Subject: Mini quadcopter with propeller guards

Hello,

We sell toys under our own brand and want a very small quadcopter with propeller guards for first-time pilots, aged eight and up, flying indoors. We expect to sell 200,000 a year.

It should fit a space of 80 x 80 x 30 mm, propellers included, and weigh no more than 20 g. We need 5.4 minutes of hover from a charge, and a recharge within 45 minutes. It should climb smartly too, so please aim for lift of at least 1.4 times its weight.

Beginners hit things. When it drifts into a flat wall at 1 m/s, the wall must not touch a propeller and nothing should break or stay bent. The pilot must be able to tell one end from the other in the air. Propellers get lost, so a family must be able to fit new ones without tools and see which goes where. The battery must be out of reach without a tool.

It has to work with two things we already sell. One is our 2.4 GHz handset, out to 30 m. The other is our USB charging lead, which delivers plain 5 V. Its plug slips over a flat tongue 3.4 mm wide and 0.8 mm thick, with 4.9 mm standing free, and has two contacts on one face. Children will push it on either way up, and both ways must charge.

The work will go to a contract maker of small moulded electronic toys. They run simple two-part moulds with no slides, and they assemble by hand at benches, with no glue that has to cure.

Could you let us have a design?

Kind regards,
Product manager, flying toys

**Design reasoning**

**What 20 g and five minutes allow**

Mass drives everything, because hover power rises faster than weight. I budget 13 g at the outset. With walls that can be moulded, the pieces add up to about 15 g: motors 5.2, cell 3.0, shells 4.4, board with its parts 1.7, and the rest under 1. All flight sums use 15 g.

The load cases are hover at 3.75 g a rotor, full throttle, a jammed propeller, and a bump at 1 m/s. The bump carries ½ x 0.015 kg x 1² = 7.5 mJ.

**Propeller size against the 80 mm limit**

Width is the motor pitch plus two guard radii. With 30 mm propellers, a 36 mm pitch leaves 6 mm between neighbouring tips. A guard radius of 17 mm then gives 36 + 34 = 70 mm.

The limit would allow 35 mm propellers. For the same lift they turn more slowly but need 35/30 of the torque, so each motor takes 0.29 A instead of 0.25 A. Winding loss eats over half of the gain, which leaves some 5 % less power. That doesn't justify taking up room that the guards need to give way in a bump.

**Four rotors without gears**

Each propeller sits directly on a 6 x 12 mm brushed coreless motor. Brushless motors would each need a three-phase driver; these need one transistor. Diagonal pairs turn alike, so speed alone controls climb, tilt and yaw.

| Each rotor | Hover | Full throttle |
|---|---|---|
| Speed | 32,000 rpm | 41,000 rpm |
| Torque needed | 0.12 mN m | 0.20 mN m |
| Current at 0.56 mN m/A, plus 0.04 A idle | 0.25 A | 0.4 A |
| Voltage with 2.2 ohm | 2.4 V | 3.3 V |

At full throttle the cell gives 3.7 V - 1.6 A x 0.25 ohm = 3.3 V, which is just what the motor needs. Lift grows with speed squared: 4 x 3.7 g x (41/32)² = 24 g, or 1.6 times the weight. This rests on an estimated propeller curve.

The winding matters. One for 48,000 rpm unloaded, with the same copper, would need 3.1 V just to hover, so I specify 62,000 rpm.

The motor's two bronze bushes carry the shaft, whose thrust is only 0.06 N. A stalled motor would draw 3.7/2.2 = 1.7 A, so the controller limits each to 0.75 A and cuts a jammed one.

**Cell and charging**

I count the full motor current at the cell's 3.7 V, though a pulsed drive should draw less: 4 x 0.25 A plus 0.03 A for the electronics, about 3.8 W. Over 0.09 h that is 0.34 Wh. A 100 mAh, 3.7 V pouch holds 0.37 Wh. A 150 mAh cell would fly longer, but at some 1.5 g more the lift ratio falls to about 1.45, too close to 1.4 for an estimated curve.

The charger is on the board, since the lead brings plain 5 V. At 0.2 A, 100 mAh takes half an hour plus the tail of the charge. A thermistor stops charging outside 0 to 45 °C.

**The board as the middle of a sandwich**

A small board in a moulded frame would need wiring out to every arm. Instead, one X-shaped FR4 board reaches all four motors and is clamped between two ABS shells. Its arms narrow to 6.3 mm, and a ring surrounds each motor.

The charging tongue is part of the board, which sets the thickness at 0.8 mm and saves a connector. Its lands repeat, crossed, underneath, so a plug turned over still finds the right polarity.

Four 1.2 x 4 screws at the arm roots pass through lower shell and board. Their heads seat 0.8 mm below the board, so 4 - 0.8 - 0.8 = 2.4 mm, two diameters, stands in the upper bosses.

**Holding a motor without glue**

Each can is pushed into a pod of the lower shell and stands on a ledge. Six crush ribs with crests at 5.9 mm grip the 6.0 mm can, while the 6.06 mm bore stays clear. A plain press bore would have to hold its size over the whole wall; ribs yield locally. The seat is held to ±0.04 mm, which leaves 0.06 to 0.14 mm of grip on a can of exactly 6.0 mm. The can's own tolerance has to be had from the motor's supplier and counted in.

The upper shell's collar closes over the can with a lip 0.2 mm above its face, so the motor can't pull out. The collar bore is 6.15 mm, leaving the pod alone to locate the motor.

**Guards that a two-part mould can make**

Clip-on guards would add four pieces and four joints that work loose. I mould them with the upper shell, accepting that a broken guard means a new shell.

Each is an arc on two end struts, braced by a V. Its outer face lies 2 mm beyond the blade tips, just below the blades. Full rings would overhang the dome, where steel can't draw out straight, so the arcs stop short and leave about 18 mm open between neighbours.

**Moulding at 200,000 a year**

This volume justifies hard tools. Both shells part at the seam and have walls of mostly about 0.9 mm. Where steel shuts on steel, as in the lead slots and under the guards, faces lean 3 degrees so that they don't rub.

The propellers are PA6, because the 0.5 mm blades won't fill in ABS at this maker. There is one mould for each hand, and both run in red and in white. Red propellers mark one end of the craft, white the other.

**Propellers a family can change**

The hub is a plain press fit: a 0.75 ±0.03 mm bore on a 0.8 mm shaft, 4 mm deep. One pip under each blade and under its pod means anticlockwise, two mean clockwise. The price is hub strain: 0.05/0.75 is 7 %, and 11 % at the tight limit. Dry PA6 yields at about 4 %, so the bore will stretch for good. The push needed to fit it, and the grip left after creep and a few changes, have to be worked out at both limits. If either fails, the bore must change.

**Wires**

Two 0.5 mm leads leave the rear of each motor, climb an open slot in the pod and pass a notch in the board's ring to pads on top. The cell's leads fold round its end. A quarter-wave aerial wire, about 31 mm, curls inside the dome. The slide switch feeds only the electronics, 30 mA against its 0.3 A rating.

**Assembly and service**

1. Solder the switch to the board, stick the insulating film under it, solder the cell's leads and stick the cell to the film.
2. Stick the foam pad in the bay and lay in the board. A key stops it going in turned.
3. Press in each motor and solder its leads on top.
4. Fit the upper shell, drive four screws from below, and press on the propellers.

To open it again, pull off the propellers and undo the four screws. Cell and motors must be unsoldered, so those are workshop repairs.

**Check against the brief**

- Space 80 x 80 x 30 mm: met, 70 x 70 x 26.2 mm over guards, feet and hubs; the new rims must stay within 80 x 80 mm.
- Mass 20 g: met, about 15 g.
- Hover 5.4 minutes: to be tested; 0.34 of 0.37 Wh is a thin reserve.
- Recharge in 45 minutes: to be tested; 30 minutes plus the tail.
- Lift 1.4 times weight: to be tested; 1.6 calculated.
- Flat wall clear of propellers: probably missed. At rest it is clear by 2 mm from every side, but to stop 7.5 mJ within 2 mm and spring back, one guard must take 2 x 7.5/2 = 7.5 N. I estimate that it starts to yield at 3 to 7 N. A chair leg or finger can still enter the 18 mm gaps. Bars must join neighbouring rims across them; they lie outside the dome, so the steel still draws out. Like the rims, they sit below the blades, so a finger can still reach in over them or from above, and the blades must be shown not to cut it before release.
- No damage at 1 m/s: probably missed in a square hit on one guard. By the same sum, either the wall reaches a blade or the guard stays bent. A hard fall on a rim can bend it. That is the price of slender guards, and it is too high: the rims must stand farther out, by up to the 5 mm a side that the 80 mm limit leaves, where 2 x 7.5/7 = 2.1 N could stop the craft if a guard can give all 7 mm and spring back. Reach and section have to be worked out for that, as each added gram takes about 0.02 Wh of the 0.03 Wh hover reserve.
- Telling the ends apart: to be tested; the propeller colours differ, but spinning blades blur. The lights beside the motors, red at one end and blue at the other, should help.
- Propellers changed without tools: marking met only in part. The pips tell the hand, but no pod shows which end takes red, so the shell needs a mark for that. The force to press them on by hand, and hub life under that strain, are to be worked out as above and tested.
- Battery out of reach: met, in a closed bay behind four screws.
- Handset at 30 m: to be tested, once the buyer has told us the handset's radio protocol, which the craft must share.
- Charging lead: met, tongue 3.4 x 0.8 mm with 4.9 mm free, either way up.
- Two-part moulds, no curing glue: met. The two press fits are tighter than moulding usually holds and need pin gauges; the maker must confirm that ±0.03 and ±0.04 mm can be held.
- Assembly by hand: to be tested. Every piece goes in straight from above or below, but the force to press in the motors and press on the propellers isn't known yet.

**Next steps**

The model that follows doesn't have the new guards or the mark for the red end yet. Both steps hold up its release.

1. Settle the rims' size and redraw the upper shell with its bars, and add the mark for the red end.
2. Drive samples into a wall at 1 m/s, one guard first, and hold a dummy finger to the blades at full throttle, from above too.

design.py (build123d, millimetres) builds the pieces and their assembly, and ends with product, the parts list, where each made piece names the folder of its shop programs. Its other words: bodies: what moves as one, the first standing still; joins: how the copies of a body hold; joints: a tree, each at 0 in the pose drawn; holds_by: the pair that keeps a setting, or hand, or load; stops: copies that meet at the end of a range; cables: drawn only; order: each copy with the way it comes from, and how far; show: about six seconds of the product at work; yearly: how many are made in a year; spec: the ratings, loads, sizes and flows of such a product; drives: what moves each axis; balances: it walks, flies, swims or balances; tolerances: datums, sizes and fits that matter, by piece.

FILE: design.py
"""Nano quadcopter with four propeller guards: an X-shaped flight board between two moulded shells."""

import functools
import math

from build123d import *


# Layout. On an arm, u runs outward from the motor's axis and v across it.
MOTOR_PITCH = 36
ARM = MOTOR_PITCH / math.sqrt(2)
BOARD_Z, BOARD_T = 13.2, 0.8
DECK_Z = BOARD_Z + BOARD_T
WALL = 0.9
DRAFT = 1
SHUT_OFF = 3  # the lean of faces on which a mould's steel shuts on steel
ROOT_R = 0.3
PLAY = 0.15  # between pieces that must not bind

# Hull of both shells, level by level from the seam:
# height, waist, reach along the arm, run of the flank, fullness of the tip
WAIST = 11.7
HULL = (
    (0, WAIST, 29, 13, 7),
    (1.2, 11.6, 27.5, 12, 5.5),
    (2.2, 11.4, 24.5, 10, 3.8),
    (3.1, 11.1, 20.5, 7.9, 2.6),
    (4, 10.6, 17, 6.4, 2.2),
    (5, 9.8, 13.8, 5.3, 2),
    (6, 8.4, 10.5, 4.1, 1.7),
    (7, 5.8, 6.3, 2.3, 1.2),
    (7.45, 3, 3.1, 0.9, 0.7),
    (7.6, 0.8, 0.8, 0.2, 0.2),
)
ROOM = (  # one wall inside the hull
    (-0.3, 10.8, 28, 12.9, 5.4),
    (0.6, 10.8, 26.8, 12.2, 4.5),
    (1.4, 10.65, 23.9, 10.5, 3.4),
    (2.2, 10.45, 20.4, 8.2, 2.4),
    (3.1, 10.1, 16.9, 6.5, 1.9),
    (4.1, 9.4, 13.6, 5.5, 1.9),
    (5.1, 8.1, 10.3, 3.9, 1.6),
    (6.05, 5.6, 6.1, 2.1, 1.3),
    (6.45, 2.9, 3, 0.9, 0.7),
    (6.6, 0.8, 0.8, 0.2, 0.2),
)
ARM_BLEND = 1.5

# Coreless motor 6 x 12, from its front face
MOTOR_Z = 18.1
MOTOR_D, MOTOR_L, CAN_WALL, CAN_EDGE = 6, 12, 0.3, 0.4
NOSE_D, NOSE_H = 2.2, 0.5
SHAFT_D, SHAFT_OUT = 0.8, 5
SLEEVE_D, SLEEVE_L = 2, 8.6
BUSH_D, BUSH_L, BUSH_PLAY = 1.5, 1.2, 0.04
MAGNET_D, MAGNET_L = 4.3, 7.6
AIR_GAP, WINDING_WALL, WINDING_L, DISC_T = 0.12, 0.3, 8, 0.5
COMMUTATOR_D, COMMUTATOR_L = 1.3, 1.3
CAP_SUNK, CAP_L, CAP_WALL = 0.4, 1.9, 0.6
BRUSH_T, BRUSH_W = 0.1, 0.6

# Upper shell, from the board's top
COLLAR_H, COLLAR_EDGE = 5.2, 0.8
COLLAR_D, COLLAR_FOOT_D = 7.7, 7.9  # about 7.5 would leave a wall too thin to fill round the can
COLLAR_HOLE = 3.8
COLLAR_BORE = 6.15  # clear of the 6 mm can, which the pod alone locates
LIP_Z = COLLAR_H - WALL

# Four tapping screws 1.2 x 4 at the arm roots
SCREW_PITCH = 23
SCREW_D, SCREW_L, SCREW_HEAD_D, SCREW_HEAD_H = 1.2, 4, 2.3, 1
SCREW_SEAT = 0.8  # below the board, so that two diameters of the screw stand in its boss
BOSS_D, PILOT_D, PILOT_DEPTH = 2.8, 0.95, 3
POST_D, CLEAR_D, WELL_D = 3.3, 1.4, 2.4

# Lower shell, from the board's underside
POD_H, POD_EDGE = 9.5, 1.3
POD_D, POD_END_D = 8, 7.8  # about 7.2 would leave a wall too thin to fill round the can
FLARE_H = 2.2
FOOT_D, FOOT_END_D, FOOT_EDGE = 2.6, 2.1, 0.3
FOOT_CORE_D = 1
SEAT_D, LEDGE_D, LEAD_IN = 6.06, 5.6, 0.3  # the seat's size at the ledge, clear of the can
GRIP_D, SEAT_RIBS = 5.9, 6  # only these crush ribs grip the 6 mm can
SEAT_BAND = 0.04  # each way, on the seat with its ribs
SLOT_W, SLOT_U, SLOT_DEPTH = 2, -5.2, 8.3  # the motor's leads climb in this open slot of the pod's inner wall, so the can never pinches them
BEAD_D, BEAD_U, BEAD_V = 1.6, -3.1, 1.7  # stiffens each lip of the slot
TAB_W, TAB_T, TAB_H = 1.2, 0.9, 0.5
LED_WINDOW_W, LED_WINDOW_H = 3, 1
BAY_L, BAY_DEPTH, BAY_CORNER, BAY_EDGE = 22.6, 9, 1.8, 1
BAY_W, BAY_WALL = 18, 0.95  # the bay is closed all round and shields the pouch
KEY_W = 2  # lets the board in one way only
GATE_ROOM = 0.6  # for the stub of each shell's gate, in the board's notch
GATE_Y = KEY_W + GATE_ROOM  # the lower shell is gated on the key, the upper one on its rim beside the key
FIT = 0.1

# Pips under each blade and under its pod pair a propeller with its motor: one for anticlockwise, two for clockwise
PIPS = {1: 1, -1: 2}
PIP_D, PIP_H, PIP_PITCH, BLADE_PIP_R, POD_PIP_U = 0.5, 0.15, 0.9, 3.5, -2.05

# Flight board
SIDE_R, RING_BLEND = 17.5, 2
RING_D = 8.5  # wide enough to rout and to carry the LED's tracks
RING_HOLE = 6.2
NOTCH_W, NOTCH_U = 1.9, -4.2  # lets the motor's leads up to the top face
LED_NOSE_W, LED_NOSE_U = 2.7, 4.8
TONGUE_W, TONGUE_Y = 3.4, -16.6  # the charging lead's plug slides over it either way up: the lands repeat, crossed, underneath
BOARD_CORNER = 0.5
KEY_NOTCH_X, KEY_NOTCH_L = WALL - FIT + PLAY - WAIST, KEY_W + GATE_Y + 2 * BOARD_CORNER
MOTOR_PAD_U, MOTOR_PAD_V = -6, 0.75
CELL_PAD_X, CELL_PAD_Y, CELL_PAD_HOLE = 9.05, 1.2, 0.9
AERIAL_AT = (5.4, -4)

# Slide switch of the PCM12 pattern on the far side
SWITCH_Y, SWITCH_L, SWITCH_W, SWITCH_H, SWITCH_SHEET = 9.1, 6.7, 2.6, 1.4, 0.2
SWITCH_PEG_D, SWITCH_PEG_PITCH, SWITCH_PEG_HOLE = 0.75, 3, 0.9
SWITCH_LEG_XS, SWITCH_LEG_W, SWITCH_LEG_OUT, SWITCH_EAR_OUT = (-2.25, -0.75, 2.25), 0.4, 1, 0.5
LEVER_W, LEVER_H, LEVER_OUT, SLIDER_L, SWITCH_TRAVEL = 1.3, 0.8, 2.5, 3, 1.5

# Cell 651518 with its protection board, taped under the flight board; the foam below it gives as it swells
CELL_L, CELL_W, CELL_T, CELL_EDGE = 19.5, 15, 6.5, 1.2
TERRACE_L, TERRACE_T = 2.5, 3
PAD_L, PAD_W, PAD_T = 8, 6, 2
FILM_L, FILM_W, FILM_T = 16, 14, 0.1
CUT_CORNER = 1
FLOOR_Z = BOARD_Z - BAY_DEPTH + WALL
CELL_Z = BOARD_Z - FILM_T - CELL_T
POUCH_X = -TERRACE_L / 2

# Guards, moulded with the upper shell, from the board's top
RIM_R, RIM_W, RIM_ANGLE = 17, 1.1, 76
KNOT_R, KNOT_ANGLE = 3.9, 69  # where an end strut and a brace meet
STRUT_ROOT_W, STRUT_END_W = 1.3, 1
BRACE_BOW, BRACE_GAP = 1.3, 0.3
DISH = ((2.5, 3.2, 1.9), (5, 3.7, 1.8), (8, 4.6, 1.5), (12.5, 6.45, 1.25), (16.5, 8.45, 1.2), (18, 9.1, 1.2))  # radius, height, thickness
GUARD_CORNER, GUARD_BLEND, GUARD_EDGE = 1, 0.45, 0.44
PILLAR_R, PILLAR_ANGLE, PILLAR_W, PILLAR_H = 4.25, 62, 2.6, 3.7  # under each knot, down the collar to the seam

# Propeller, from the hub's lower end
PROP_Z = 19.1
HUB_D, HUB_H, GATE_FLAT_D = 2.9, 7.1, 0.9
HUB_BORE = 0.75  # grips the motor's 0.8 shaft all round
HUB_BAND = 0.03  # each way, on the bore: its grip alone holds the propeller
BLADE_Z, CONING = 4.9, 2
BLADE = (  # radius, chord, pitch angle, thickness; 0.5 is the thinnest plate that fills, and only in nylon
    (0.8, 1.8, 34, 0.8),
    (2.5, 2.8, 32, 0.65),
    (5, 4, 27, 0.55),
    (7.5, 4.4, 22, 0.5),
    (10, 4.2, 19, 0.5),
    (12.5, 3.4, 16, 0.5),
    (14.2, 2.1, 15, 0.5),
    (15, 0.7, 14, 0.35),
)
CAMBER = 0.06  # of the chord
AEROFOIL = ((-0.5, 0.45), (-0.25, 0.9), (0, 1), (0.25, 1), (0.44, 0.72))  # from the trailing edge, in chords and thicknesses

# Rotors: the arm's angle, the blades' angle, the sense of turning (1 is anticlockwise from above), the propeller
ROTORS = {
    "near left": (225, -39, 1, "Red propeller CCW"),
    "near right": (315, 42, -1, "White propeller CW"),
    "far right": (45, -46, 1, "White propeller CCW"),
    "far left": (135, 38, -1, "Red propeller CW"),
}
ARM_ANGLES = [rotor[0] for rotor in ROTORS.values()]

# Leads
MOTOR_LEAD_D, CELL_LEAD_D = 0.5, 0.7
AERIAL_D, AERIAL_R, AERIAL_H = 0.4, 6.5, 4

UP = (Align.CENTER, Align.CENTER, Align.MIN)
DOWN = (Align.CENTER, Align.CENTER, Align.MAX)
OUTWARD = (Align.MIN, Align.CENTER)
FAR = 40  # reaches past any piece


def slope(degrees):
    return math.tan(math.radians(degrees))


def polar(radius, degrees):
    return Vector(radius, 0).rotate(Axis.Z, degrees)


def arms():
    """The four motor axes, each with its x pointing outward."""
    return PolarLocations(ARM, 4, 45)


def on_arm(angle, z=0, u=0, v=0):
    return Rot(0, 0, angle) * Pos(ARM + u, v, z)


def screws():
    return GridLocations(SCREW_PITCH, SCREW_PITCH, 2, 2)


def contour(z, waist, reach, flank, tip):
    """The four-armed outline at one level: a curve from the waist to an arm's tip, mirrored and repeated."""
    along, across = polar(1, 45), polar(1, 135)
    eighth = Edge.make_bezier((0, waist), (flank, waist), along * reach + across * tip, along * reach)
    quarter = [eighth, eighth.mirror(Plane(origin=(0, 0, 0), z_dir=across))]
    return Wire([edge.rotate(Axis.Z, -90 * k).translate((0, 0, z)) for k in range(4) for edge in quarter])


@functools.cache
def hull(levels, side):
    """The loft through the levels, above (1) or below (-1) the seam, with its arms ending at the motor axes."""
    with BuildPart() as body:
        add(Solid.make_loft([contour(side * z, *sizes) for z, *sizes in levels]))
        Box(2 * ARM, 2 * ARM, FAR, rotation=(0, 0, 45), mode=Mode.INTERSECT)
    return body.part


def turned(*outline):
    """A solid of revolution about z from (diameter, z) points, closed along the axis."""
    with BuildPart() as body:
        with BuildSketch(Plane.XZ):
            Polygon((0, outline[0][1]), *((d / 2, z) for d, z in outline), (0, outline[-1][1]), align=None)
        revolve(axis=Axis.Z)
    return body.part


def pin(d, z0, z1, draft=DRAFT):
    """A boss or core pin, d across at z0, that narrows toward z1."""
    return turned((d, z0), (d - 2 * abs(z1 - z0) * slope(draft), z1))


def block(length, width, corner, z0, z1, draft=DRAFT):
    """A block with round corners, of that size at z0, that widens toward z1."""
    with BuildPart() as body:
        with BuildSketch(Plane.XY.offset(z0)):
            RectangleRounded(length, width, corner)
        extrude(amount=z1 - z0, taper=-draft)
    return body.part


def crush_ribs(crest_d, count, z0, z1):
    """V-ribs along a bore, at full height from z0 and running out into its wall at z1."""
    size, way = LEAD_IN, math.copysign(1, z1 - z0)
    with BuildPart() as rib:
        with BuildSketch(Plane.XZ):
            Polygon((-size, z0), (0, z0), (0, z1), (-size, z1 - way * 3 * size), align=None)
        extrude(amount=size, both=True)
        with Locations((0, 0, (z0 + z1) / 2)):
            Box(size * math.sqrt(2), size * math.sqrt(2), abs(z1 - z0), rotation=(0, 0, 45), mode=Mode.INTERSECT)
    return [place * rib.part for place in PolarLocations(crest_d / 2 + size, count, 180 / count)]


def pip():
    """It stands out below z = 0."""
    return turned((PIP_D - 2 * PIP_H, -PIP_H), (PIP_D + PIP_H, PIP_H / 2))


# ---------------------------------------------------------------- upper shell with its guards


def dish_line(side=0):
    """The section of the dish that rim and struts lie in: its middle (0), top (1) or underside (-1)."""
    return Edge.make_spline([Vector(r, z + side * t / 2) for r, z, t in DISH])


def strut(root, end, bow=0):
    """The plan of a strut that tapers from its root to its end, and bows to its left."""
    left = (end - root).normalized().rotate(Axis.Z, 90)
    stations = ((root, STRUT_ROOT_W), ((root + end) / 2 + left * bow, (STRUT_ROOT_W + STRUT_END_W) / 2), (end, STRUT_END_W))
    with BuildSketch() as plan:
        with BuildLine():
            sides = [[point + left * side * width / 2 for point, width in stations] for side in (-1, 1)]
            for side in sides:
                ThreePointArc(*side) if bow else Line(side[0], side[-1])
            for k in (0, -1):
                Line(sides[0][k], sides[1][k])
        make_face()
    return plan.sketch


def guard_plan():
    """A rim on two end struts, braced by a V from their knots to its middle."""
    knot, end = polar(KNOT_R, KNOT_ANGLE), polar(RIM_R + RIM_W, RIM_ANGLE)
    way = (end - knot).normalized()
    heel, left = knot - way * KNOT_R / 2, way.rotate(Axis.Z, 90)
    inner, outer = heel + left * STRUT_ROOT_W / 2, end + left * STRUT_END_W / 2
    with BuildSketch() as plan:
        Circle(RIM_R)
        Circle(RIM_R - RIM_W, mode=Mode.SUBTRACT)
        Circle(COLLAR_D / 2 - FIT)
        add(strut(heel, end))
        add(strut(knot, Vector(RIM_R - RIM_W / 2, BRACE_GAP / 2), BRACE_BOW))
        Polygon((inner.X, 0), (FAR, 0), (FAR, outer.Y), outer, inner, align=None, mode=Mode.INTERSECT)
        Circle(RIM_R, mode=Mode.INTERSECT)
        mirror(about=Plane.XZ)
        ends = plan.vertices().sort_by(Axis.Y)
        fillet([ends[0], ends[-1]], GUARD_CORNER)
        fillet([corner for window in plan.face().inner_wires() for corner in window.vertices() if Vector(corner).length > PILLAR_R], GUARD_BLEND)
    return plan.sketch


def guard_pillar():
    """It leans outward toward the knot, so that the steel under the guard draws down its face."""
    lean, draft, back = PILLAR_H * slope(SHUT_OFF), PILLAR_H * slope(DRAFT), COLLAR_BORE / 2
    with BuildPart() as pillar:
        for z, reach, width in ((0, PILLAR_R, PILLAR_W), (PILLAR_H, PILLAR_R + lean, PILLAR_W - 2 * draft)):
            with BuildSketch(Plane.XY.offset(z)), Locations((back, 0)):
                Rectangle(reach - back, width, align=OUTWARD)
        loft()
    return pillar.part


@functools.cache
def guard():
    """The plan, cut from the dish and rounded to rods, on its two pillars."""
    with BuildPart() as frame:
        with BuildSketch(Plane.XZ):
            with BuildLine():
                top, under = dish_line(1), dish_line(-1)
                add([top, under])
                Line(top @ 0, under @ 0)
                Line(top @ 1, under @ 1)
            make_face()
        revolve(axis=Axis.Z)
        extrude(guard_plan(), amount=FAR, dir=(0, 0, 1), mode=Mode.INTERSECT)
        rims = frame.faces().filter_by(GeomType.REVOLUTION).edges()
        fillet([edge for edge in rims if math.hypot(edge.center().X, edge.center().Y) > COLLAR_D / 2], GUARD_EDGE)
        with PolarLocations(0, 2, -PILLAR_ANGLE, 2 * PILLAR_ANGLE, endpoint=True):
            add(guard_pillar())
    return frame.part


@functools.cache
def upper_skin():
    """Dome, arms, collars and guards as one solid."""
    with BuildPart() as skin:
        add(hull(HULL, 1))
        with arms():
            Cone(COLLAR_FOOT_D / 2, COLLAR_D / 2, COLLAR_H, align=UP)
        fillet([edge for edge in skin.edges(Select.NEW) if edge.center().Z > FIT], ARM_BLEND)
        fillet(skin.edges().filter_by_position(Axis.Z, COLLAR_H - FIT, COLLAR_H + FIT).filter_by(GeomType.CIRCLE), COLLAR_EDGE)
        with arms():
            add(guard())
    return skin.part


@functools.cache
def upper_room():
    """What the core forms: the hollow round the screw bosses, the pilot holes and the motor bores."""
    with BuildPart() as room:
        add(hull(ROOM, 1))
        with screws():
            add(pin(BOSS_D, 0, HULL[-1][0], -DRAFT), mode=Mode.SUBTRACT)
        fillet(room.edges(Select.NEW).filter_by(GeomType.BSPLINE), ROOT_R)
        with screws():
            add(turned((SCREW_D, 0), (PILOT_D, LEAD_IN), (PILOT_D, PILOT_DEPTH)))
        with arms():
            add(turned((COLLAR_BORE + LEAD_IN + FIT, 0), (COLLAR_BORE + FIT, LEAD_IN), (COLLAR_BORE, LIP_Z)))
    return room.part


def hub_hole():
    return pin(COLLAR_HOLE, COLLAR_H, LIP_Z)


def switch_notch():
    with BuildPart() as notch:
        with BuildSketch(Plane.XZ.offset(-SWITCH_Y)):
            Trapezoid(LEVER_W + SWITCH_TRAVEL + 1, SWITCH_H + FIT, 85, align=(Align.CENTER, Align.MIN))
        extrude(amount=-(SWITCH_W + LEVER_OUT))
    return notch.part


def gate_pocket():
    """In the rim over the key."""
    with BuildPart() as pocket:
        with BuildSketch(Plane.YZ.offset(-WAIST)):
            Trapezoid(KEY_W + GATE_ROOM, TAB_H + GATE_ROOM - BOARD_T, 85, align=(Align.CENTER, Align.MIN))
        extrude(amount=WALL + FIT, both=True)
    return pocket.part


def make_upper_shell():
    with BuildPart() as shell:
        add(upper_skin())
        add(upper_room(), mode=Mode.SUBTRACT)
        with arms():
            add(hub_hole(), mode=Mode.SUBTRACT)
        add(switch_notch(), mode=Mode.SUBTRACT)
        add(gate_pocket(), mode=Mode.SUBTRACT)
    return shell.part


# ---------------------------------------------------------------- lower shell


@functools.cache
def lower_skin():
    """Belly, battery bay, pods and feet as one solid."""
    with BuildPart() as skin:
        add(hull(HULL, -1))
        with arms():
            Cone(POD_END_D / 2, POD_D / 2, POD_H, align=DOWN)
        fillet([edge for edge in skin.edges(Select.NEW) if edge.center().Z < -FIT], ARM_BLEND)
        fillet(skin.edges().group_by(Axis.Z)[0], POD_EDGE)
        add(block(BAY_L, BAY_W, BAY_CORNER, -BAY_DEPTH, 0))
        fillet(skin.faces().filter_by(Plane.XY).filter_by_position(Axis.Z, -BAY_DEPTH - FIT, -BAY_DEPTH + FIT).edges(), BAY_EDGE)
        with arms():
            add(pod_flare())
            add(turned((FOOT_END_D, -BOARD_Z), (FOOT_D, -POD_H)))
            with Locations((BEAD_U, BEAD_V), (BEAD_U, -BEAD_V)):
                add(pin(BEAD_D, 0, POD_EDGE - POD_H))
        fillet(skin.edges().group_by(Axis.Z)[0], FOOT_EDGE)
        fillet([root for sole in skin.faces().filter_by(Plane.XY).filter_by_position(Axis.Z, -POD_H - FIT, FIT - POD_H) for root in sole.inner_wires().edges()], ROOT_R)
        for angle, _, sense, _ in ROTORS.values():
            with Locations(on_arm(angle, -POD_H, POD_PIP_U)), GridLocations(0, PIP_PITCH, 1, PIPS[sense]):
                add(pip())
    return skin.part


def pod_flare():
    """The pod widens to the board's ring."""
    with BuildPart() as flare:
        with BuildSketch(Plane.XZ):
            with BuildLine():
                low, high = (POD_END_D / 2, -FLARE_H), (RING_D / 2, 0)
                Polyline(low, (0, -FLARE_H), (0, 0), high, (RING_D / 2 - FIT / 2, -LEAD_IN))
                RadiusArc(low, (RING_D / 2 - FIT / 2, -LEAD_IN), 2 * FLARE_H)
            make_face()
        revolve(axis=Axis.Z)
    return flare.part


def lead_slot():
    """From the seam down to a sill over the pod's floor; its faces lean, for the steel to shut on."""
    lean = SLOT_DEPTH * slope(SHUT_OFF)
    with BuildPart() as slot:
        for z, reach, width in ((-SLOT_DEPTH, -SLOT_U, SLOT_W), (0, lean - SLOT_U, SLOT_W + 2 * lean)):
            with BuildSketch(Plane.XY.offset(z)):
                RectangleRounded(reach, width, ROOT_R, align=(Align.MAX, Align.CENTER))
        loft()
    return slot.part


def pod_tabs():
    """Two tabs flank the board's LED nose and run down into the flare."""
    inner, outer, lean = RING_D / 2 + PLAY, RING_D / 2 + PLAY + TAB_T, TAB_H * slope(2 * DRAFT)
    with BuildPart() as tabs:
        with BuildSketch(Plane.XZ):
            Polygon((POD_END_D / 2 - FIT, -FLARE_H - FIT), (outer - lean, -LEAD_IN), (outer, 0), (outer - lean, TAB_H), (inner + lean, TAB_H), (inner, 0), (POD_END_D / 2 - FIT, 0), align=None)
        revolve(axis=Axis.Z)
        with Locations((RING_D / 2, 0)):
            Box(RING_D, LED_WINDOW_W + 2 * TAB_W, FAR, mode=Mode.INTERSECT)
            Box(RING_D, LED_WINDOW_W, FAR, mode=Mode.SUBTRACT)
    return tabs.part


def pod_bore():
    """Lead-in, ribbed motor seat, the ledge that the can stands on, the room for the leads and the hollow of the foot."""
    ledge, floor = MOTOR_Z - MOTOR_L - BOARD_Z, WALL - POD_H
    with BuildPart() as bore:
        add(
            turned(
                (RING_HOLE + 2 * (LEAD_IN - FIT / 2), 0),
                (SEAT_D - 2 * ledge * slope(DRAFT / 2), -LEAD_IN),
                (SEAT_D, ledge),
                (LEDGE_D, ledge),
                (LEDGE_D - FIT / 2, floor),
                (FOOT_CORE_D + 2 * FIT, floor),
                (FOOT_CORE_D, -POD_H - FOOT_D / 2),
            )
        )
        add(crush_ribs(GRIP_D, SEAT_RIBS, ledge, -FLARE_H), mode=Mode.SUBTRACT)
        add(lead_slot())
    return bore.part


def led_window():
    """It ends between the tabs, in a face that leans for the steel to shut on."""
    inner, outer, lean = RING_D / 4, RING_D / 2 + PLAY, LED_WINDOW_H * slope(SHUT_OFF)
    with BuildPart() as window:
        with BuildSketch(Plane.XZ):
            Polygon((inner, -LED_WINDOW_H), (outer, -LED_WINDOW_H), (outer + lean, 0), (inner, 0), align=None)
        extrude(amount=LED_WINDOW_W / 2, both=True)
    return window.part


@functools.cache
def lower_room():
    """What the core forms: the hollow round the screw posts, the battery bay and the pods' bores."""
    post = turned((POST_D, 0), (WELL_D + 2 * WALL - FIT, -SCREW_SEAT / 2), (WELL_D + 2 * WALL + FIT, -BAY_DEPTH))
    with BuildPart() as room:
        add(hull(ROOM, -1))
        with screws():
            add(post, mode=Mode.SUBTRACT)
            add(pin(CLEAR_D + FIT, 0, -SCREW_SEAT))
        add(block(BAY_L - 2 * BAY_WALL, BAY_W - 2 * BAY_WALL, BAY_CORNER - BAY_WALL, WALL - BAY_DEPTH, 0))
        fillet(room.edges().group_by(Axis.Z)[0], ROOT_R)
        with arms():
            add(pod_bore())
    return room.part


def screw_wells():
    with BuildPart() as wells:
        with screws():
            add(pin(WELL_D, -SCREW_SEAT, -BAY_DEPTH, -DRAFT))
    return wells.part


def board_key():
    with BuildPart() as key:
        with Locations((-WAIST, 0)):
            Box(WALL - FIT, KEY_W, TAB_H, align=(Align.MIN, Align.CENTER, Align.MIN))
    return key.part


def make_lower_shell():
    with BuildPart() as shell:
        add(lower_skin())
        with arms():
            add(pod_tabs())
            add(led_window(), mode=Mode.SUBTRACT)
        add(lower_room(), mode=Mode.SUBTRACT)
        add(screw_wells(), mode=Mode.SUBTRACT)
        add(board_key())
    return shell.part


# ---------------------------------------------------------------- propellers


def blade_plane(radius, angle):
    """The plane of a blade section, with x along the chord toward the leading edge."""
    return Plane(origin=(radius, 0, BLADE_Z + radius * slope(CONING)), x_dir=Vector(0, 1, 0).rotate(Axis.X, angle), z_dir=(1, 0, 0))


def blade_point(radius, chord, angle, x, above=0):
    """A point on or above the cambered mean line, x chords ahead of its middle."""
    return blade_plane(radius, angle).from_local_coords((x * chord, CAMBER * chord * (0.5 - 4 * x**2) + above))


def aerofoil(radius, chord, angle, thickness):
    """A thin cambered plate with a round nose and a fine trailing edge."""
    back, face = ([blade_point(radius, chord, angle, x, side * t * thickness / 2) for x, t in AEROFOIL] for side in (1, -1))
    points = [*back, blade_point(radius, chord, angle, 0.5), *reversed(face)]
    return Wire([Edge.make_spline(points, parameters=list(range(len(points)))), Edge.make_line(face[0], back[0])])


def blade(sense):
    """The twisted plate, with the pips of its hand under the root."""
    with BuildPart() as plate:
        add(Solid.make_loft([aerofoil(*section) for section in BLADE]))
        for k in range(PIPS[sense]):
            above = Vector(BLADE_PIP_R + k * PIP_PITCH, 0, 0)
            spot, normal = min(plate.part.find_intersection_points(Axis(above, (0, 0, 1))), key=lambda hit: hit[0].Z)
            with Locations(Plane(spot, z_dir=-normal)):
                add(pip())
    return plate.part


def propeller(sense):
    """Two blades on a domed hub; it lifts when it turns in that sense."""
    dome = HUB_H - math.sqrt(HUB_D**2 - GATE_FLAT_D**2) / 2
    with BuildPart() as rotor:
        with BuildSketch(Plane.XZ):
            with BuildLine():
                waist, neck, foot = (HUB_D / 2, BLADE_Z), (HUB_D / 2 - FIT / 4, dome), (HUB_D / 2 - FIT / 2, 0)
                Polyline((GATE_FLAT_D / 2, HUB_H), (0, HUB_H), (0, 0), foot, waist, neck)
                TangentArc(neck, (GATE_FLAT_D / 2, HUB_H), tangent=Vector(neck) - Vector(waist))
            make_face()
        revolve(axis=Axis.Z)
        with PolarLocations(0, 2):
            add(blade(sense))
        add(hub_bore(), mode=Mode.SUBTRACT)
        if sense < 0:
            mirror(about=Plane.XZ, mode=Mode.REPLACE)
    return rotor.part


def make_propeller_ccw():
    return propeller(1)


def make_propeller_cw():
    return propeller(-1)


def hub_bore():
    # A lead-in, then a plain press fit in which the shaft bottoms
    return turned((HUB_BORE + 2 * LEAD_IN, 0), (HUB_BORE, LEAD_IN), (HUB_BORE, MOTOR_Z + SHAFT_OUT - PROP_Z))


# ---------------------------------------------------------------- flight board, film and pad


def board_outline():
    """Four concave sides, a ring with an LED nose and a lead notch round each motor, the charging tongue and the notch for key and gates."""
    with BuildSketch() as outline:
        Rectangle(2 * ARM, 2 * ARM, rotation=45)
        with PolarLocations(WAIST + SIDE_R, 4):
            Circle(SIDE_R, mode=Mode.SUBTRACT)
        with arms():
            Circle(RING_D / 2)
        fillet(outline.vertices().filter_by(lambda corner: Vector(corner).length < ARM), RING_BLEND)
        with arms():
            Rectangle(LED_NOSE_U, LED_NOSE_W, align=OUTWARD)
        for corners, radius in zip(outline.vertices().group_by(lambda corner: round(Vector(corner).length, 3))[-2:], (BOARD_CORNER, LEAD_IN)):
            fillet([outline.vertices().sort_by_distance(corner)[0] for corner in corners], radius)
        Rectangle(TONGUE_W, -TONGUE_Y, align=(Align.CENTER, Align.MAX))
        fillet(outline.vertices().filter_by(lambda corner: abs(abs(corner.X) - TONGUE_W / 2) < FIT), BOARD_CORNER)
        with Locations((KEY_NOTCH_X, GATE_Y / 2)):
            RectangleRounded(3 * WALL, KEY_NOTCH_L, BOARD_CORNER, align=(Align.MAX, Align.CENTER), mode=Mode.SUBTRACT)
        with arms():
            Circle(RING_HOLE / 2, mode=Mode.SUBTRACT)
            RectangleRounded(-NOTCH_U, NOTCH_W, BOARD_CORNER, align=(Align.MAX, Align.CENTER), mode=Mode.SUBTRACT)
    return outline.sketch


def make_flight_board():
    with BuildPart() as board:
        extrude(board_outline(), amount=BOARD_T, dir=(0, 0, 1))
        with screws():
            Hole(CLEAR_D / 2)
        with Locations((CELL_PAD_X, CELL_PAD_Y), (CELL_PAD_X, -CELL_PAD_Y)):
            Hole(CELL_PAD_HOLE / 2)
        with Locations((-SWITCH_PEG_PITCH / 2, SWITCH_Y), (SWITCH_PEG_PITCH / 2, SWITCH_Y)):
            Hole(SWITCH_PEG_HOLE / 2)
    return board.part


def make_insulating_film():
    with BuildPart() as film:
        with BuildSketch():
            RectangleRounded(FILM_L, FILM_W, CUT_CORNER)
        extrude(amount=FILM_T)
    return film.part


def make_foam_pad():
    with BuildPart() as pad:
        with BuildSketch():
            RectangleRounded(PAD_L, PAD_W, CUT_CORNER)
        extrude(amount=PAD_T)
    return pad.part


# ---------------------------------------------------------------- bought parts

MAGNET_Z = -SLEEVE_L
DISC_Z = MAGNET_Z - CAN_WALL - DISC_T
CAP_Z = CAP_SUNK - MOTOR_L
BUSH_ZS = (NOSE_H - BUSH_L, -SLEEVE_L)


def make_motor_can():
    """Drawn steel can with the sleeve that carries the magnet and both bushes."""
    with BuildPart() as can:
        Cylinder(MOTOR_D / 2, MOTOR_L, align=DOWN)
        fillet(can.edges().group_by(Axis.Z)[-1], CAN_EDGE)
        with Locations((0, 0, -CAN_WALL)):
            Cylinder(MOTOR_D / 2 - CAN_WALL, MOTOR_L, align=DOWN, mode=Mode.SUBTRACT)
        Cylinder(NOSE_D / 2, NOSE_H, align=UP)
        Cylinder(SLEEVE_D / 2, SLEEVE_L, align=DOWN)
        Hole(BUSH_D / 2)
    return can.part


def ring(outer, inner, length):
    with BuildPart() as part:
        Cylinder(outer / 2, length, align=UP)
        Hole(inner / 2)
    return part.part


def make_motor_magnet():
    return ring(MAGNET_D, SLEEVE_D, MAGNET_L)


def make_motor_bush():
    return ring(BUSH_D, SHAFT_D + BUSH_PLAY, BUSH_L)


def make_motor_brush_cap():
    """Rear cap with the two brushes that lie on the commutator."""
    bore = MOTOR_D - 2 * CAN_WALL
    with BuildPart() as cap:
        Cylinder(bore / 2, CAP_L, align=UP)
        with Locations((0, 0, CAP_WALL)):
            Cylinder(bore / 2 - CAP_WALL, CAP_L, align=UP, mode=Mode.SUBTRACT)
        with Locations((0, 0, CAP_L - BRUSH_W)), PolarLocations((COMMUTATOR_D + BRUSH_T) / 2, 2):
            Box(BRUSH_T, bore / 2, BRUSH_W, align=(Align.CENTER, Align.MAX, Align.MIN))
        Cylinder(bore / 2, CAP_L, align=UP, mode=Mode.INTERSECT)
    return cap.part


def make_motor_shaft():
    with BuildPart() as shaft:
        with Locations((0, 0, SHAFT_OUT)):
            Cylinder(SHAFT_D / 2, SHAFT_OUT - CAP_Z - CAP_WALL, align=DOWN)
        chamfer(shaft.edges().filter_by(GeomType.CIRCLE), FIT)
    return shaft.part


def make_motor_winding():
    """The ironless cup winding on its disc, with the commutator behind."""
    bore = MAGNET_D + 2 * AIR_GAP
    with BuildPart() as winding:
        Cylinder(bore / 2 + WINDING_WALL, WINDING_L, align=UP)
        with Locations((0, 0, DISC_T)):
            Cylinder(bore / 2, WINDING_L, align=UP, mode=Mode.SUBTRACT)
        Cylinder(COMMUTATOR_D / 2, COMMUTATOR_L, align=DOWN)
        Hole(SHAFT_D / 2)
    return winding.part


def make_cell():
    """Foil pouch with its taped terrace, where the leads leave."""
    with BuildPart() as cell:
        with Locations((POUCH_X, 0)):
            Box(CELL_L - TERRACE_L, CELL_W, CELL_T, align=UP)
        fillet(cell.edges(), CELL_EDGE)
        with BuildSketch(Plane.XY.offset(CELL_EDGE)):
            RectangleRounded(CELL_L, CELL_W - 2 * CELL_EDGE, CELL_EDGE)
        extrude(amount=TERRACE_T - CELL_EDGE)
    return cell.part


def make_switch_body():
    with BuildPart() as body:
        Box(SWITCH_L, SWITCH_W, SWITCH_H, align=UP)
        with Locations((0, 0, SWITCH_H / 2)):
            Box(SLIDER_L + SWITCH_TRAVEL, SWITCH_W - 2 * SWITCH_SHEET, LEVER_H + FIT, mode=Mode.SUBTRACT)
        with Locations((0, SWITCH_W / 2, SWITCH_H / 2)):
            Box(LEVER_W + SWITCH_TRAVEL + FIT, SWITCH_W, LEVER_H + FIT, mode=Mode.SUBTRACT)
        with GridLocations(SWITCH_PEG_PITCH, 0, 2, 1):
            Cylinder(SWITCH_PEG_D / 2, BOARD_T * 0.75, align=DOWN)
        with Locations(*[(x, -SWITCH_W / 2) for x in SWITCH_LEG_XS]):
            Box(SWITCH_LEG_W, SWITCH_LEG_OUT, SWITCH_SHEET, align=(Align.CENTER, Align.MAX, Align.MIN))
        with GridLocations(0, SWITCH_W - SWITCH_LEG_W, 1, 2):
            Box(SWITCH_L + 2 * SWITCH_EAR_OUT, SWITCH_LEG_W, SWITCH_SHEET, align=UP)
    return body.part


def make_switch_lever():
    with BuildPart() as lever:
        Box(SLIDER_L, SWITCH_W - 2 * SWITCH_SHEET - FIT, LEVER_H)
        Box(LEVER_W, SWITCH_W / 2 + LEVER_OUT, LEVER_H, align=(Align.CENTER, Align.MIN, Align.CENTER))
    return lever.part


def make_screw():
    with BuildPart() as screw:
        add(turned((SCREW_D / 4, -SCREW_L), (SCREW_D, 0.8 * SCREW_D - SCREW_L), (SCREW_D, 0), (SCREW_HEAD_D, 0), (SCREW_HEAD_D, SCREW_HEAD_H)))
        fillet(screw.edges().group_by(Axis.Z)[-1], SCREW_HEAD_H / 2)
        with Locations((0, 0, SCREW_HEAD_H)), PolarLocations(0, 2, 45, 180):
            Box(SCREW_D, SCREW_D / 4, SCREW_HEAD_H * 0.6, align=DOWN, mode=Mode.SUBTRACT)
    return screw.part


# ---------------------------------------------------------------- assembly


def on_rotor(name):
    arm, blades, _, _ = ROTORS[name]
    return on_arm(arm, PROP_Z) * Rot(0, 0, blades - arm)


if __name__ == "__main__":
    can, magnet, bush, cap = make_motor_can(), make_motor_magnet(), make_motor_bush(), make_motor_brush_cap()
    shaft, winding, screw = make_motor_shaft(), make_motor_winding(), make_screw()
    ccw, cw = make_propeller_ccw(), make_propeller_cw()
    assembly = Compound(
        children=[
            Location((0, 0, BOARD_Z)) * make_lower_shell(),  # Lower shell-1
            Location((0, 0, DECK_Z)) * make_upper_shell(),  # Upper shell-1
            Location((0, 0, BOARD_Z)) * make_flight_board(),  # Flight board-1
            Location((POUCH_X, 0, FLOOR_Z)) * make_foam_pad(),  # Foam pad-1
            Location((0, 0, CELL_Z)) * make_cell(),  # Cell-1
            Location((POUCH_X, 0, BOARD_Z - FILM_T)) * make_insulating_film(),  # Insulating film-1
            Location((0, SWITCH_Y, DECK_Z)) * make_switch_body(),  # Switch body-1
            Location((-SWITCH_TRAVEL / 2, SWITCH_Y, DECK_Z + SWITCH_H / 2)) * make_switch_lever(),  # Switch lever-1
            *[on_arm(a, MOTOR_Z) * can for a in ARM_ANGLES],  # Motor can
            *[on_arm(a, MOTOR_Z + MAGNET_Z) * magnet for a in ARM_ANGLES],  # Motor magnet
            *[on_arm(a, MOTOR_Z + z) * bush for a in ARM_ANGLES for z in BUSH_ZS],  # Motor bush
            *[on_arm(a, MOTOR_Z + CAP_Z) * cap for a in ARM_ANGLES],  # Motor brush cap
            *[on_arm(a, MOTOR_Z) * shaft for a in ARM_ANGLES],  # Motor shaft
            *[on_arm(a, MOTOR_Z + DISC_Z) * winding for a in ARM_ANGLES],  # Motor winding
            *[Pos(0, 0, BOARD_Z - SCREW_SEAT) * place * Rot(180, 0, 0) * screw for place in screws()],  # Screw
            on_rotor("near left") * ccw,  # Red propeller CCW-1
            on_rotor("near right") * cw,  # White propeller CW-1
            on_rotor("far right") * ccw,  # White propeller CCW-1
            on_rotor("far left") * cw,  # Red propeller CW-1
        ]
    )


def motor_lead(angle, side, colour):
    """From the brush cap under the can, up the pod's slot, through the ring's notch and over to its land on top of the board."""
    bend, half = 3.2 * MOTOR_LEAD_D, MOTOR_LEAD_D / 2
    slot_u, slot_v, cap_z, arch_z = -MOTOR_D / 2 - half - FIT, half + FIT / 2, MOTOR_Z + CAP_Z, DECK_Z + MOTOR_LEAD_D
    down, inward, up = [0, 0, -1], list(polar(-1, angle)), [0, 0, 1]
    way = (
        (slot_u + 2 * bend, MOTOR_LEAD_D, cap_z, down),
        (slot_u + bend, (MOTOR_LEAD_D + slot_v) / 2, cap_z - bend, inward),
        (slot_u, slot_v, cap_z, up),
        (slot_u, slot_v, arch_z - bend, up),
        (slot_u - bend, MOTOR_LEAD_D, arch_z, inward),
        (slot_u - 2 * bend, MOTOR_LEAD_D, DECK_Z + half, inward),
    )
    return {"d": MOTOR_LEAD_D, "finish": f"{colour} plastic", "through": [["frame", list(on_arm(angle, z, u, side * v).position), heading] for u, v, z, heading in way]}


def cell_lead(side, colour):
    """Long enough to be soldered with the cell beside the board; it then folds round the terrace and passes through its hole."""
    bend = 3.1 * CELL_LEAD_D
    fold_y, fold_z = CELL_W / 2 - bend + FIT, BOARD_Z - 2 * bend
    outward, inward, up = [0, side, 0], [0, -side, 0], [0, 0, 1]
    way = (
        (CELL_PAD_Y, CELL_Z + CELL_EDGE - CELL_LEAD_D / 2, outward),
        (fold_y, fold_z - bend, outward),
        (fold_y + bend, fold_z, up),
        (fold_y, fold_z + bend, inward),
        (CELL_PAD_Y + bend, fold_z + bend, inward),
        (CELL_PAD_Y, BOARD_Z, up),
        (CELL_PAD_Y, DECK_Z, up),
    )
    return {"d": CELL_LEAD_D, "finish": f"{colour} plastic", "through": [["frame", [CELL_PAD_X, side * y, z], heading] for y, z, heading in way]}


def aerial():
    """A quarter wave of wire, from its land round the inside of the dome; its far end is free."""
    way = [([*AERIAL_AT, DECK_Z], [0, 0, 1])]
    way += [(list(polar(AERIAL_R, angle) + Vector(0, 0, DECK_Z + AERIAL_H)), list(polar(1, angle + 90))) for angle in range(0, 226, 45)]
    return {"d": AERIAL_D, "finish": "white plastic", "through": [["frame", *point] for point in way]}


MOTOR_OHMS = 2.2
MOTOR = f"0612 brushed coreless motor, 3.7 V, 62000 rpm unloaded, {MOTOR_OHMS} ohm, 0.4 A at full throttle, 1.7 A stalled, 0.8 mm shaft, with 0.5 mm leads"
SWITCH = "slide switch SPDT, PCM12 pattern, 2.5 mm lever, 1.5 mm travel, 6 V 0.3 A"
LEAD_COLOURS = {1: ("white", "black"), -1: ("red", "blue")}
NUMBERS = range(1, 5)
FROM_ABOVE = {"from": [0, 0, 1], "travel": 20}
FROM_BELOW = {"from": [0, 0, -1], "travel": 20}


def motor(k):
    return [f"Motor {part}-{k}" for part in ("can", "magnet", "brush cap", "shaft", "winding")] + [f"Motor bush-{2 * k - 1}", f"Motor bush-{2 * k}"]


product = {
    "name": "Nano quadcopter with propeller guards",
    "yearly": 200000,
    "pieces": {
        "Lower shell": {"folder": "lower_shell", "material": "ABS", "finish": "white plastic"},
        "Upper shell": {"folder": "upper_shell", "material": "ABS", "finish": "white plastic"},
        "Red propeller CCW": {"folder": "propeller_ccw", "material": "PA6", "finish": "#ee2a24 plastic"},
        "Red propeller CW": {"folder": "propeller_cw", "material": "PA6", "finish": "#ee2a24 plastic"},
        "White propeller CCW": {"folder": "propeller_ccw", "material": "PA6", "finish": "white plastic"},
        "White propeller CW": {"folder": "propeller_cw", "material": "PA6", "finish": "white plastic"},
        "Flight board": {"folder": "flight_board", "material": "FR4", "finish": "#1f3560 plastic"},
        "Insulating film": {"folder": "insulating_film", "material": "PET", "finish": "clear"},
        "Foam pad": {"folder": "foam_pad", "material": "foam", "finish": "black foam"},
        "Motor can": {"bought": MOTOR, "material": "steel, nickel plated", "finish": "nickel", "grams": 0.54},
        "Motor magnet": {"bought": MOTOR, "material": "sintered NdFeB", "finish": "blackened steel", "grams": 0.48},
        "Motor bush": {"bought": MOTOR, "material": "sintered bronze", "finish": "bronze", "grams": 0.01},
        "Motor brush cap": {"bought": MOTOR, "material": "PA6 with metal brushes", "finish": "black plastic", "grams": 0.05},
        "Motor shaft": {"bought": MOTOR, "material": "stainless steel", "finish": "steel", "grams": 0.06},
        "Motor winding": {"bought": MOTOR, "material": "copper", "finish": "copper", "grams": 0.15},
        "Cell": {"bought": "lithium polymer pouch cell 651518, 3.7 V, 100 mAh, 30 C discharge, 2 C charge, with 6 A protection board and 20 mm leads", "material": "foil pouch, lithium polymer", "finish": "silver foil", "grams": 3},
        "Switch body": {"bought": SWITCH, "material": "zinc steel", "finish": "zinc steel", "grams": 0.06},
        "Switch lever": {"bought": SWITCH, "material": "PA6", "finish": "black plastic", "grams": 0.01},
        "Screw": {"bought": f"TAPPING {SCREW_D}x{SCREW_L}"},
    },
    "tolerances": {
        "Lower shell": {"features": [{"at": list(on_arm(angle, -POD_H / 2).position), "size": [-SEAT_BAND, SEAT_BAND]} for angle in ARM_ANGLES]},
        **{rotor[3]: {"features": [{"at": [0, 0, BLADE_Z / 2], "size": [-HUB_BAND, HUB_BAND]}]} for rotor in ROTORS.values()},
    },
    "bodies": {
        "frame": ["Lower shell-1"],
        **{f"{name} rotor": [f"Motor shaft-{k}", f"Motor winding-{k}", f"{rotor[3]}-1"] for k, (name, rotor) in zip(NUMBERS, ROTORS.items())},
        "lever": ["Switch lever-1"],
    },
    "joins": [
        ["Foam pad-1", "Lower shell-1", "glue"],
        ["Insulating film-1", "Flight board-1", "glue"],
        ["Cell-1", "Insulating film-1", "glue"],
        ["Switch body-1", "Flight board-1", "solder"],
        *[[f"Motor can-{k}", "Lower shell-1", "press"] for k in NUMBERS],
        *[[f"{rotor[3]}-1", f"Motor shaft-{k}", "press"] for k, rotor in zip(NUMBERS, ROTORS.values())],
    ],
    "joints": [
        *[{"name": name, "type": "hinge", "on": "frame", "moves": f"{name} rotor", "at": list(on_arm(rotor[0], MOTOR_Z).position), "axis": [0, 0, 1]} for name, rotor in ROTORS.items()],
        {"name": "power", "type": "slide", "on": "frame", "moves": "lever", "at": [0, SWITCH_Y, DECK_Z + SWITCH_H / 2], "axis": [1, 0, 0], "range": [0, SWITCH_TRAVEL], "holds_by": ["Switch body-1", "Switch lever-1"]},
    ],
    "stops": [{"joint": "power", "at": end, "between": ["Switch lever-1", "Switch body-1"]} for end in (0, SWITCH_TRAVEL)],
    # Motor: 0.56 mN m an ampere, 2.2 ohm, 0.04 A unloaded. Propeller: about 3.7 g at 32,000 rpm and 0.12 mN m, an estimate.
    # Hover at 15 g: 32,000 rpm, 0.25 A and 2.4 V a motor. Full throttle on a 3.7 V cell behind 0.25 ohm: 41,000 rpm, 0.2 mN m,
    # 0.4 A and 3.3 V a motor, 24 g in all, 1.6 times the weight. The peak is that of the controller's limit, 0.75 A a motor.
    "drives": [{"joint": name, "by": [f"Motor can-{k}", f"Motor shaft-{k}"], "rated": 0.0002, "peak": 0.0004, "speed": 41000 * 6} for k, name in zip(NUMBERS, ROTORS)],
    "balances": True,
    # Rails
    #   VBAT  cell, 3.7 V, 1 A in hover, 1.6 A at full throttle, held to 3 A: two 0.7 leads to J1; motors, LEDs and the switch, which carries no motor current
    #   VSW   VBAT behind the slide switch SW1, 30 mA: regulator U4 and the low-battery divider
    #   +3V0  regulator U4, 3 V, 30 mA: controller U1, six-axis sensor U2 (I2C), 2.4 GHz radio U3 (SPI)
    #   +5V   USB lead on the tongue's lands J2 or J4, through the resettable fuse F1: charger U5, 0.2 A to 4.2 V for the half-hour charge.
    #         Thermistor R16 over the pouch stops it outside 0 to 45 C. The red LEDs burn until the cell is full, and keep the motors locked.
    # Motors 1 to 4: low-side MOSFETs Q1 to Q4 (5.7 A) with flywheel diodes, two 0.5 leads each to M1 to M4. They return through the
    # shunt R14, by which U1 limits the starting current and cuts a jammed rotor; four stalled on a full cell, 5.1 A, stay under its 6 A trip.
    # There are no brakes or encoders. Switching off is the stop: the pull-downs then hold all four gates shut.
    "cables": [
        *[motor_lead(arm, side, colour) for arm, _, sense, _ in ROTORS.values() for side, colour in zip((1, -1), LEAD_COLOURS[sense])],
        cell_lead(1, "red"),
        cell_lead(-1, "black"),
        aerial(),
    ],
    "order": [
        {"put": ["Lower shell-1"]},
        {"put": ["Foam pad-1"], **FROM_ABOVE},
        {
            "group": "electronics",
            "steps": [
                {"put": ["Flight board-1"]},
                {"put": ["Switch body-1", "Switch lever-1"], **FROM_ABOVE},
                {"put": ["Insulating film-1"], **FROM_BELOW},
                # With the cell beside the board, its leads are threaded and soldered one at a time; then it is stuck on the film
                {"put": ["Cell-1"], **FROM_BELOW},
            ],
        },
        {"put": ["@electronics"], **FROM_ABOVE},
        # Each motor is pressed home by itself, its leads held up along the can in the ring's notch, and is soldered on top
        *[{"put": motor(k), **FROM_ABOVE} for k in NUMBERS],
        {"put": ["Upper shell-1"], **FROM_ABOVE},
        {"put": [f"Screw-{k}" for k in NUMBERS], **FROM_BELOW},
        {"put": [f"{rotor[3]}-1" for rotor in ROTORS.values()], **FROM_ABOVE},
    ],
    "show": [
        {"move": {"power": SWITCH_TRAVEL}, "seconds": 0.6},
        {"light": True, "seconds": 0.6},
        {"move": {name: rotor[2] * 720 for name, rotor in ROTORS.items()}, "seconds": 2},
        {"move": {name: rotor[2] * 3600 for name, rotor in ROTORS.items()}, "seconds": 3, "steady": True},
    ],
    "spec": {"size": [70, 70, 25], "grams": 13, "volts": 3.7, "watts": 3.8, "run_hours": 0.09},
}
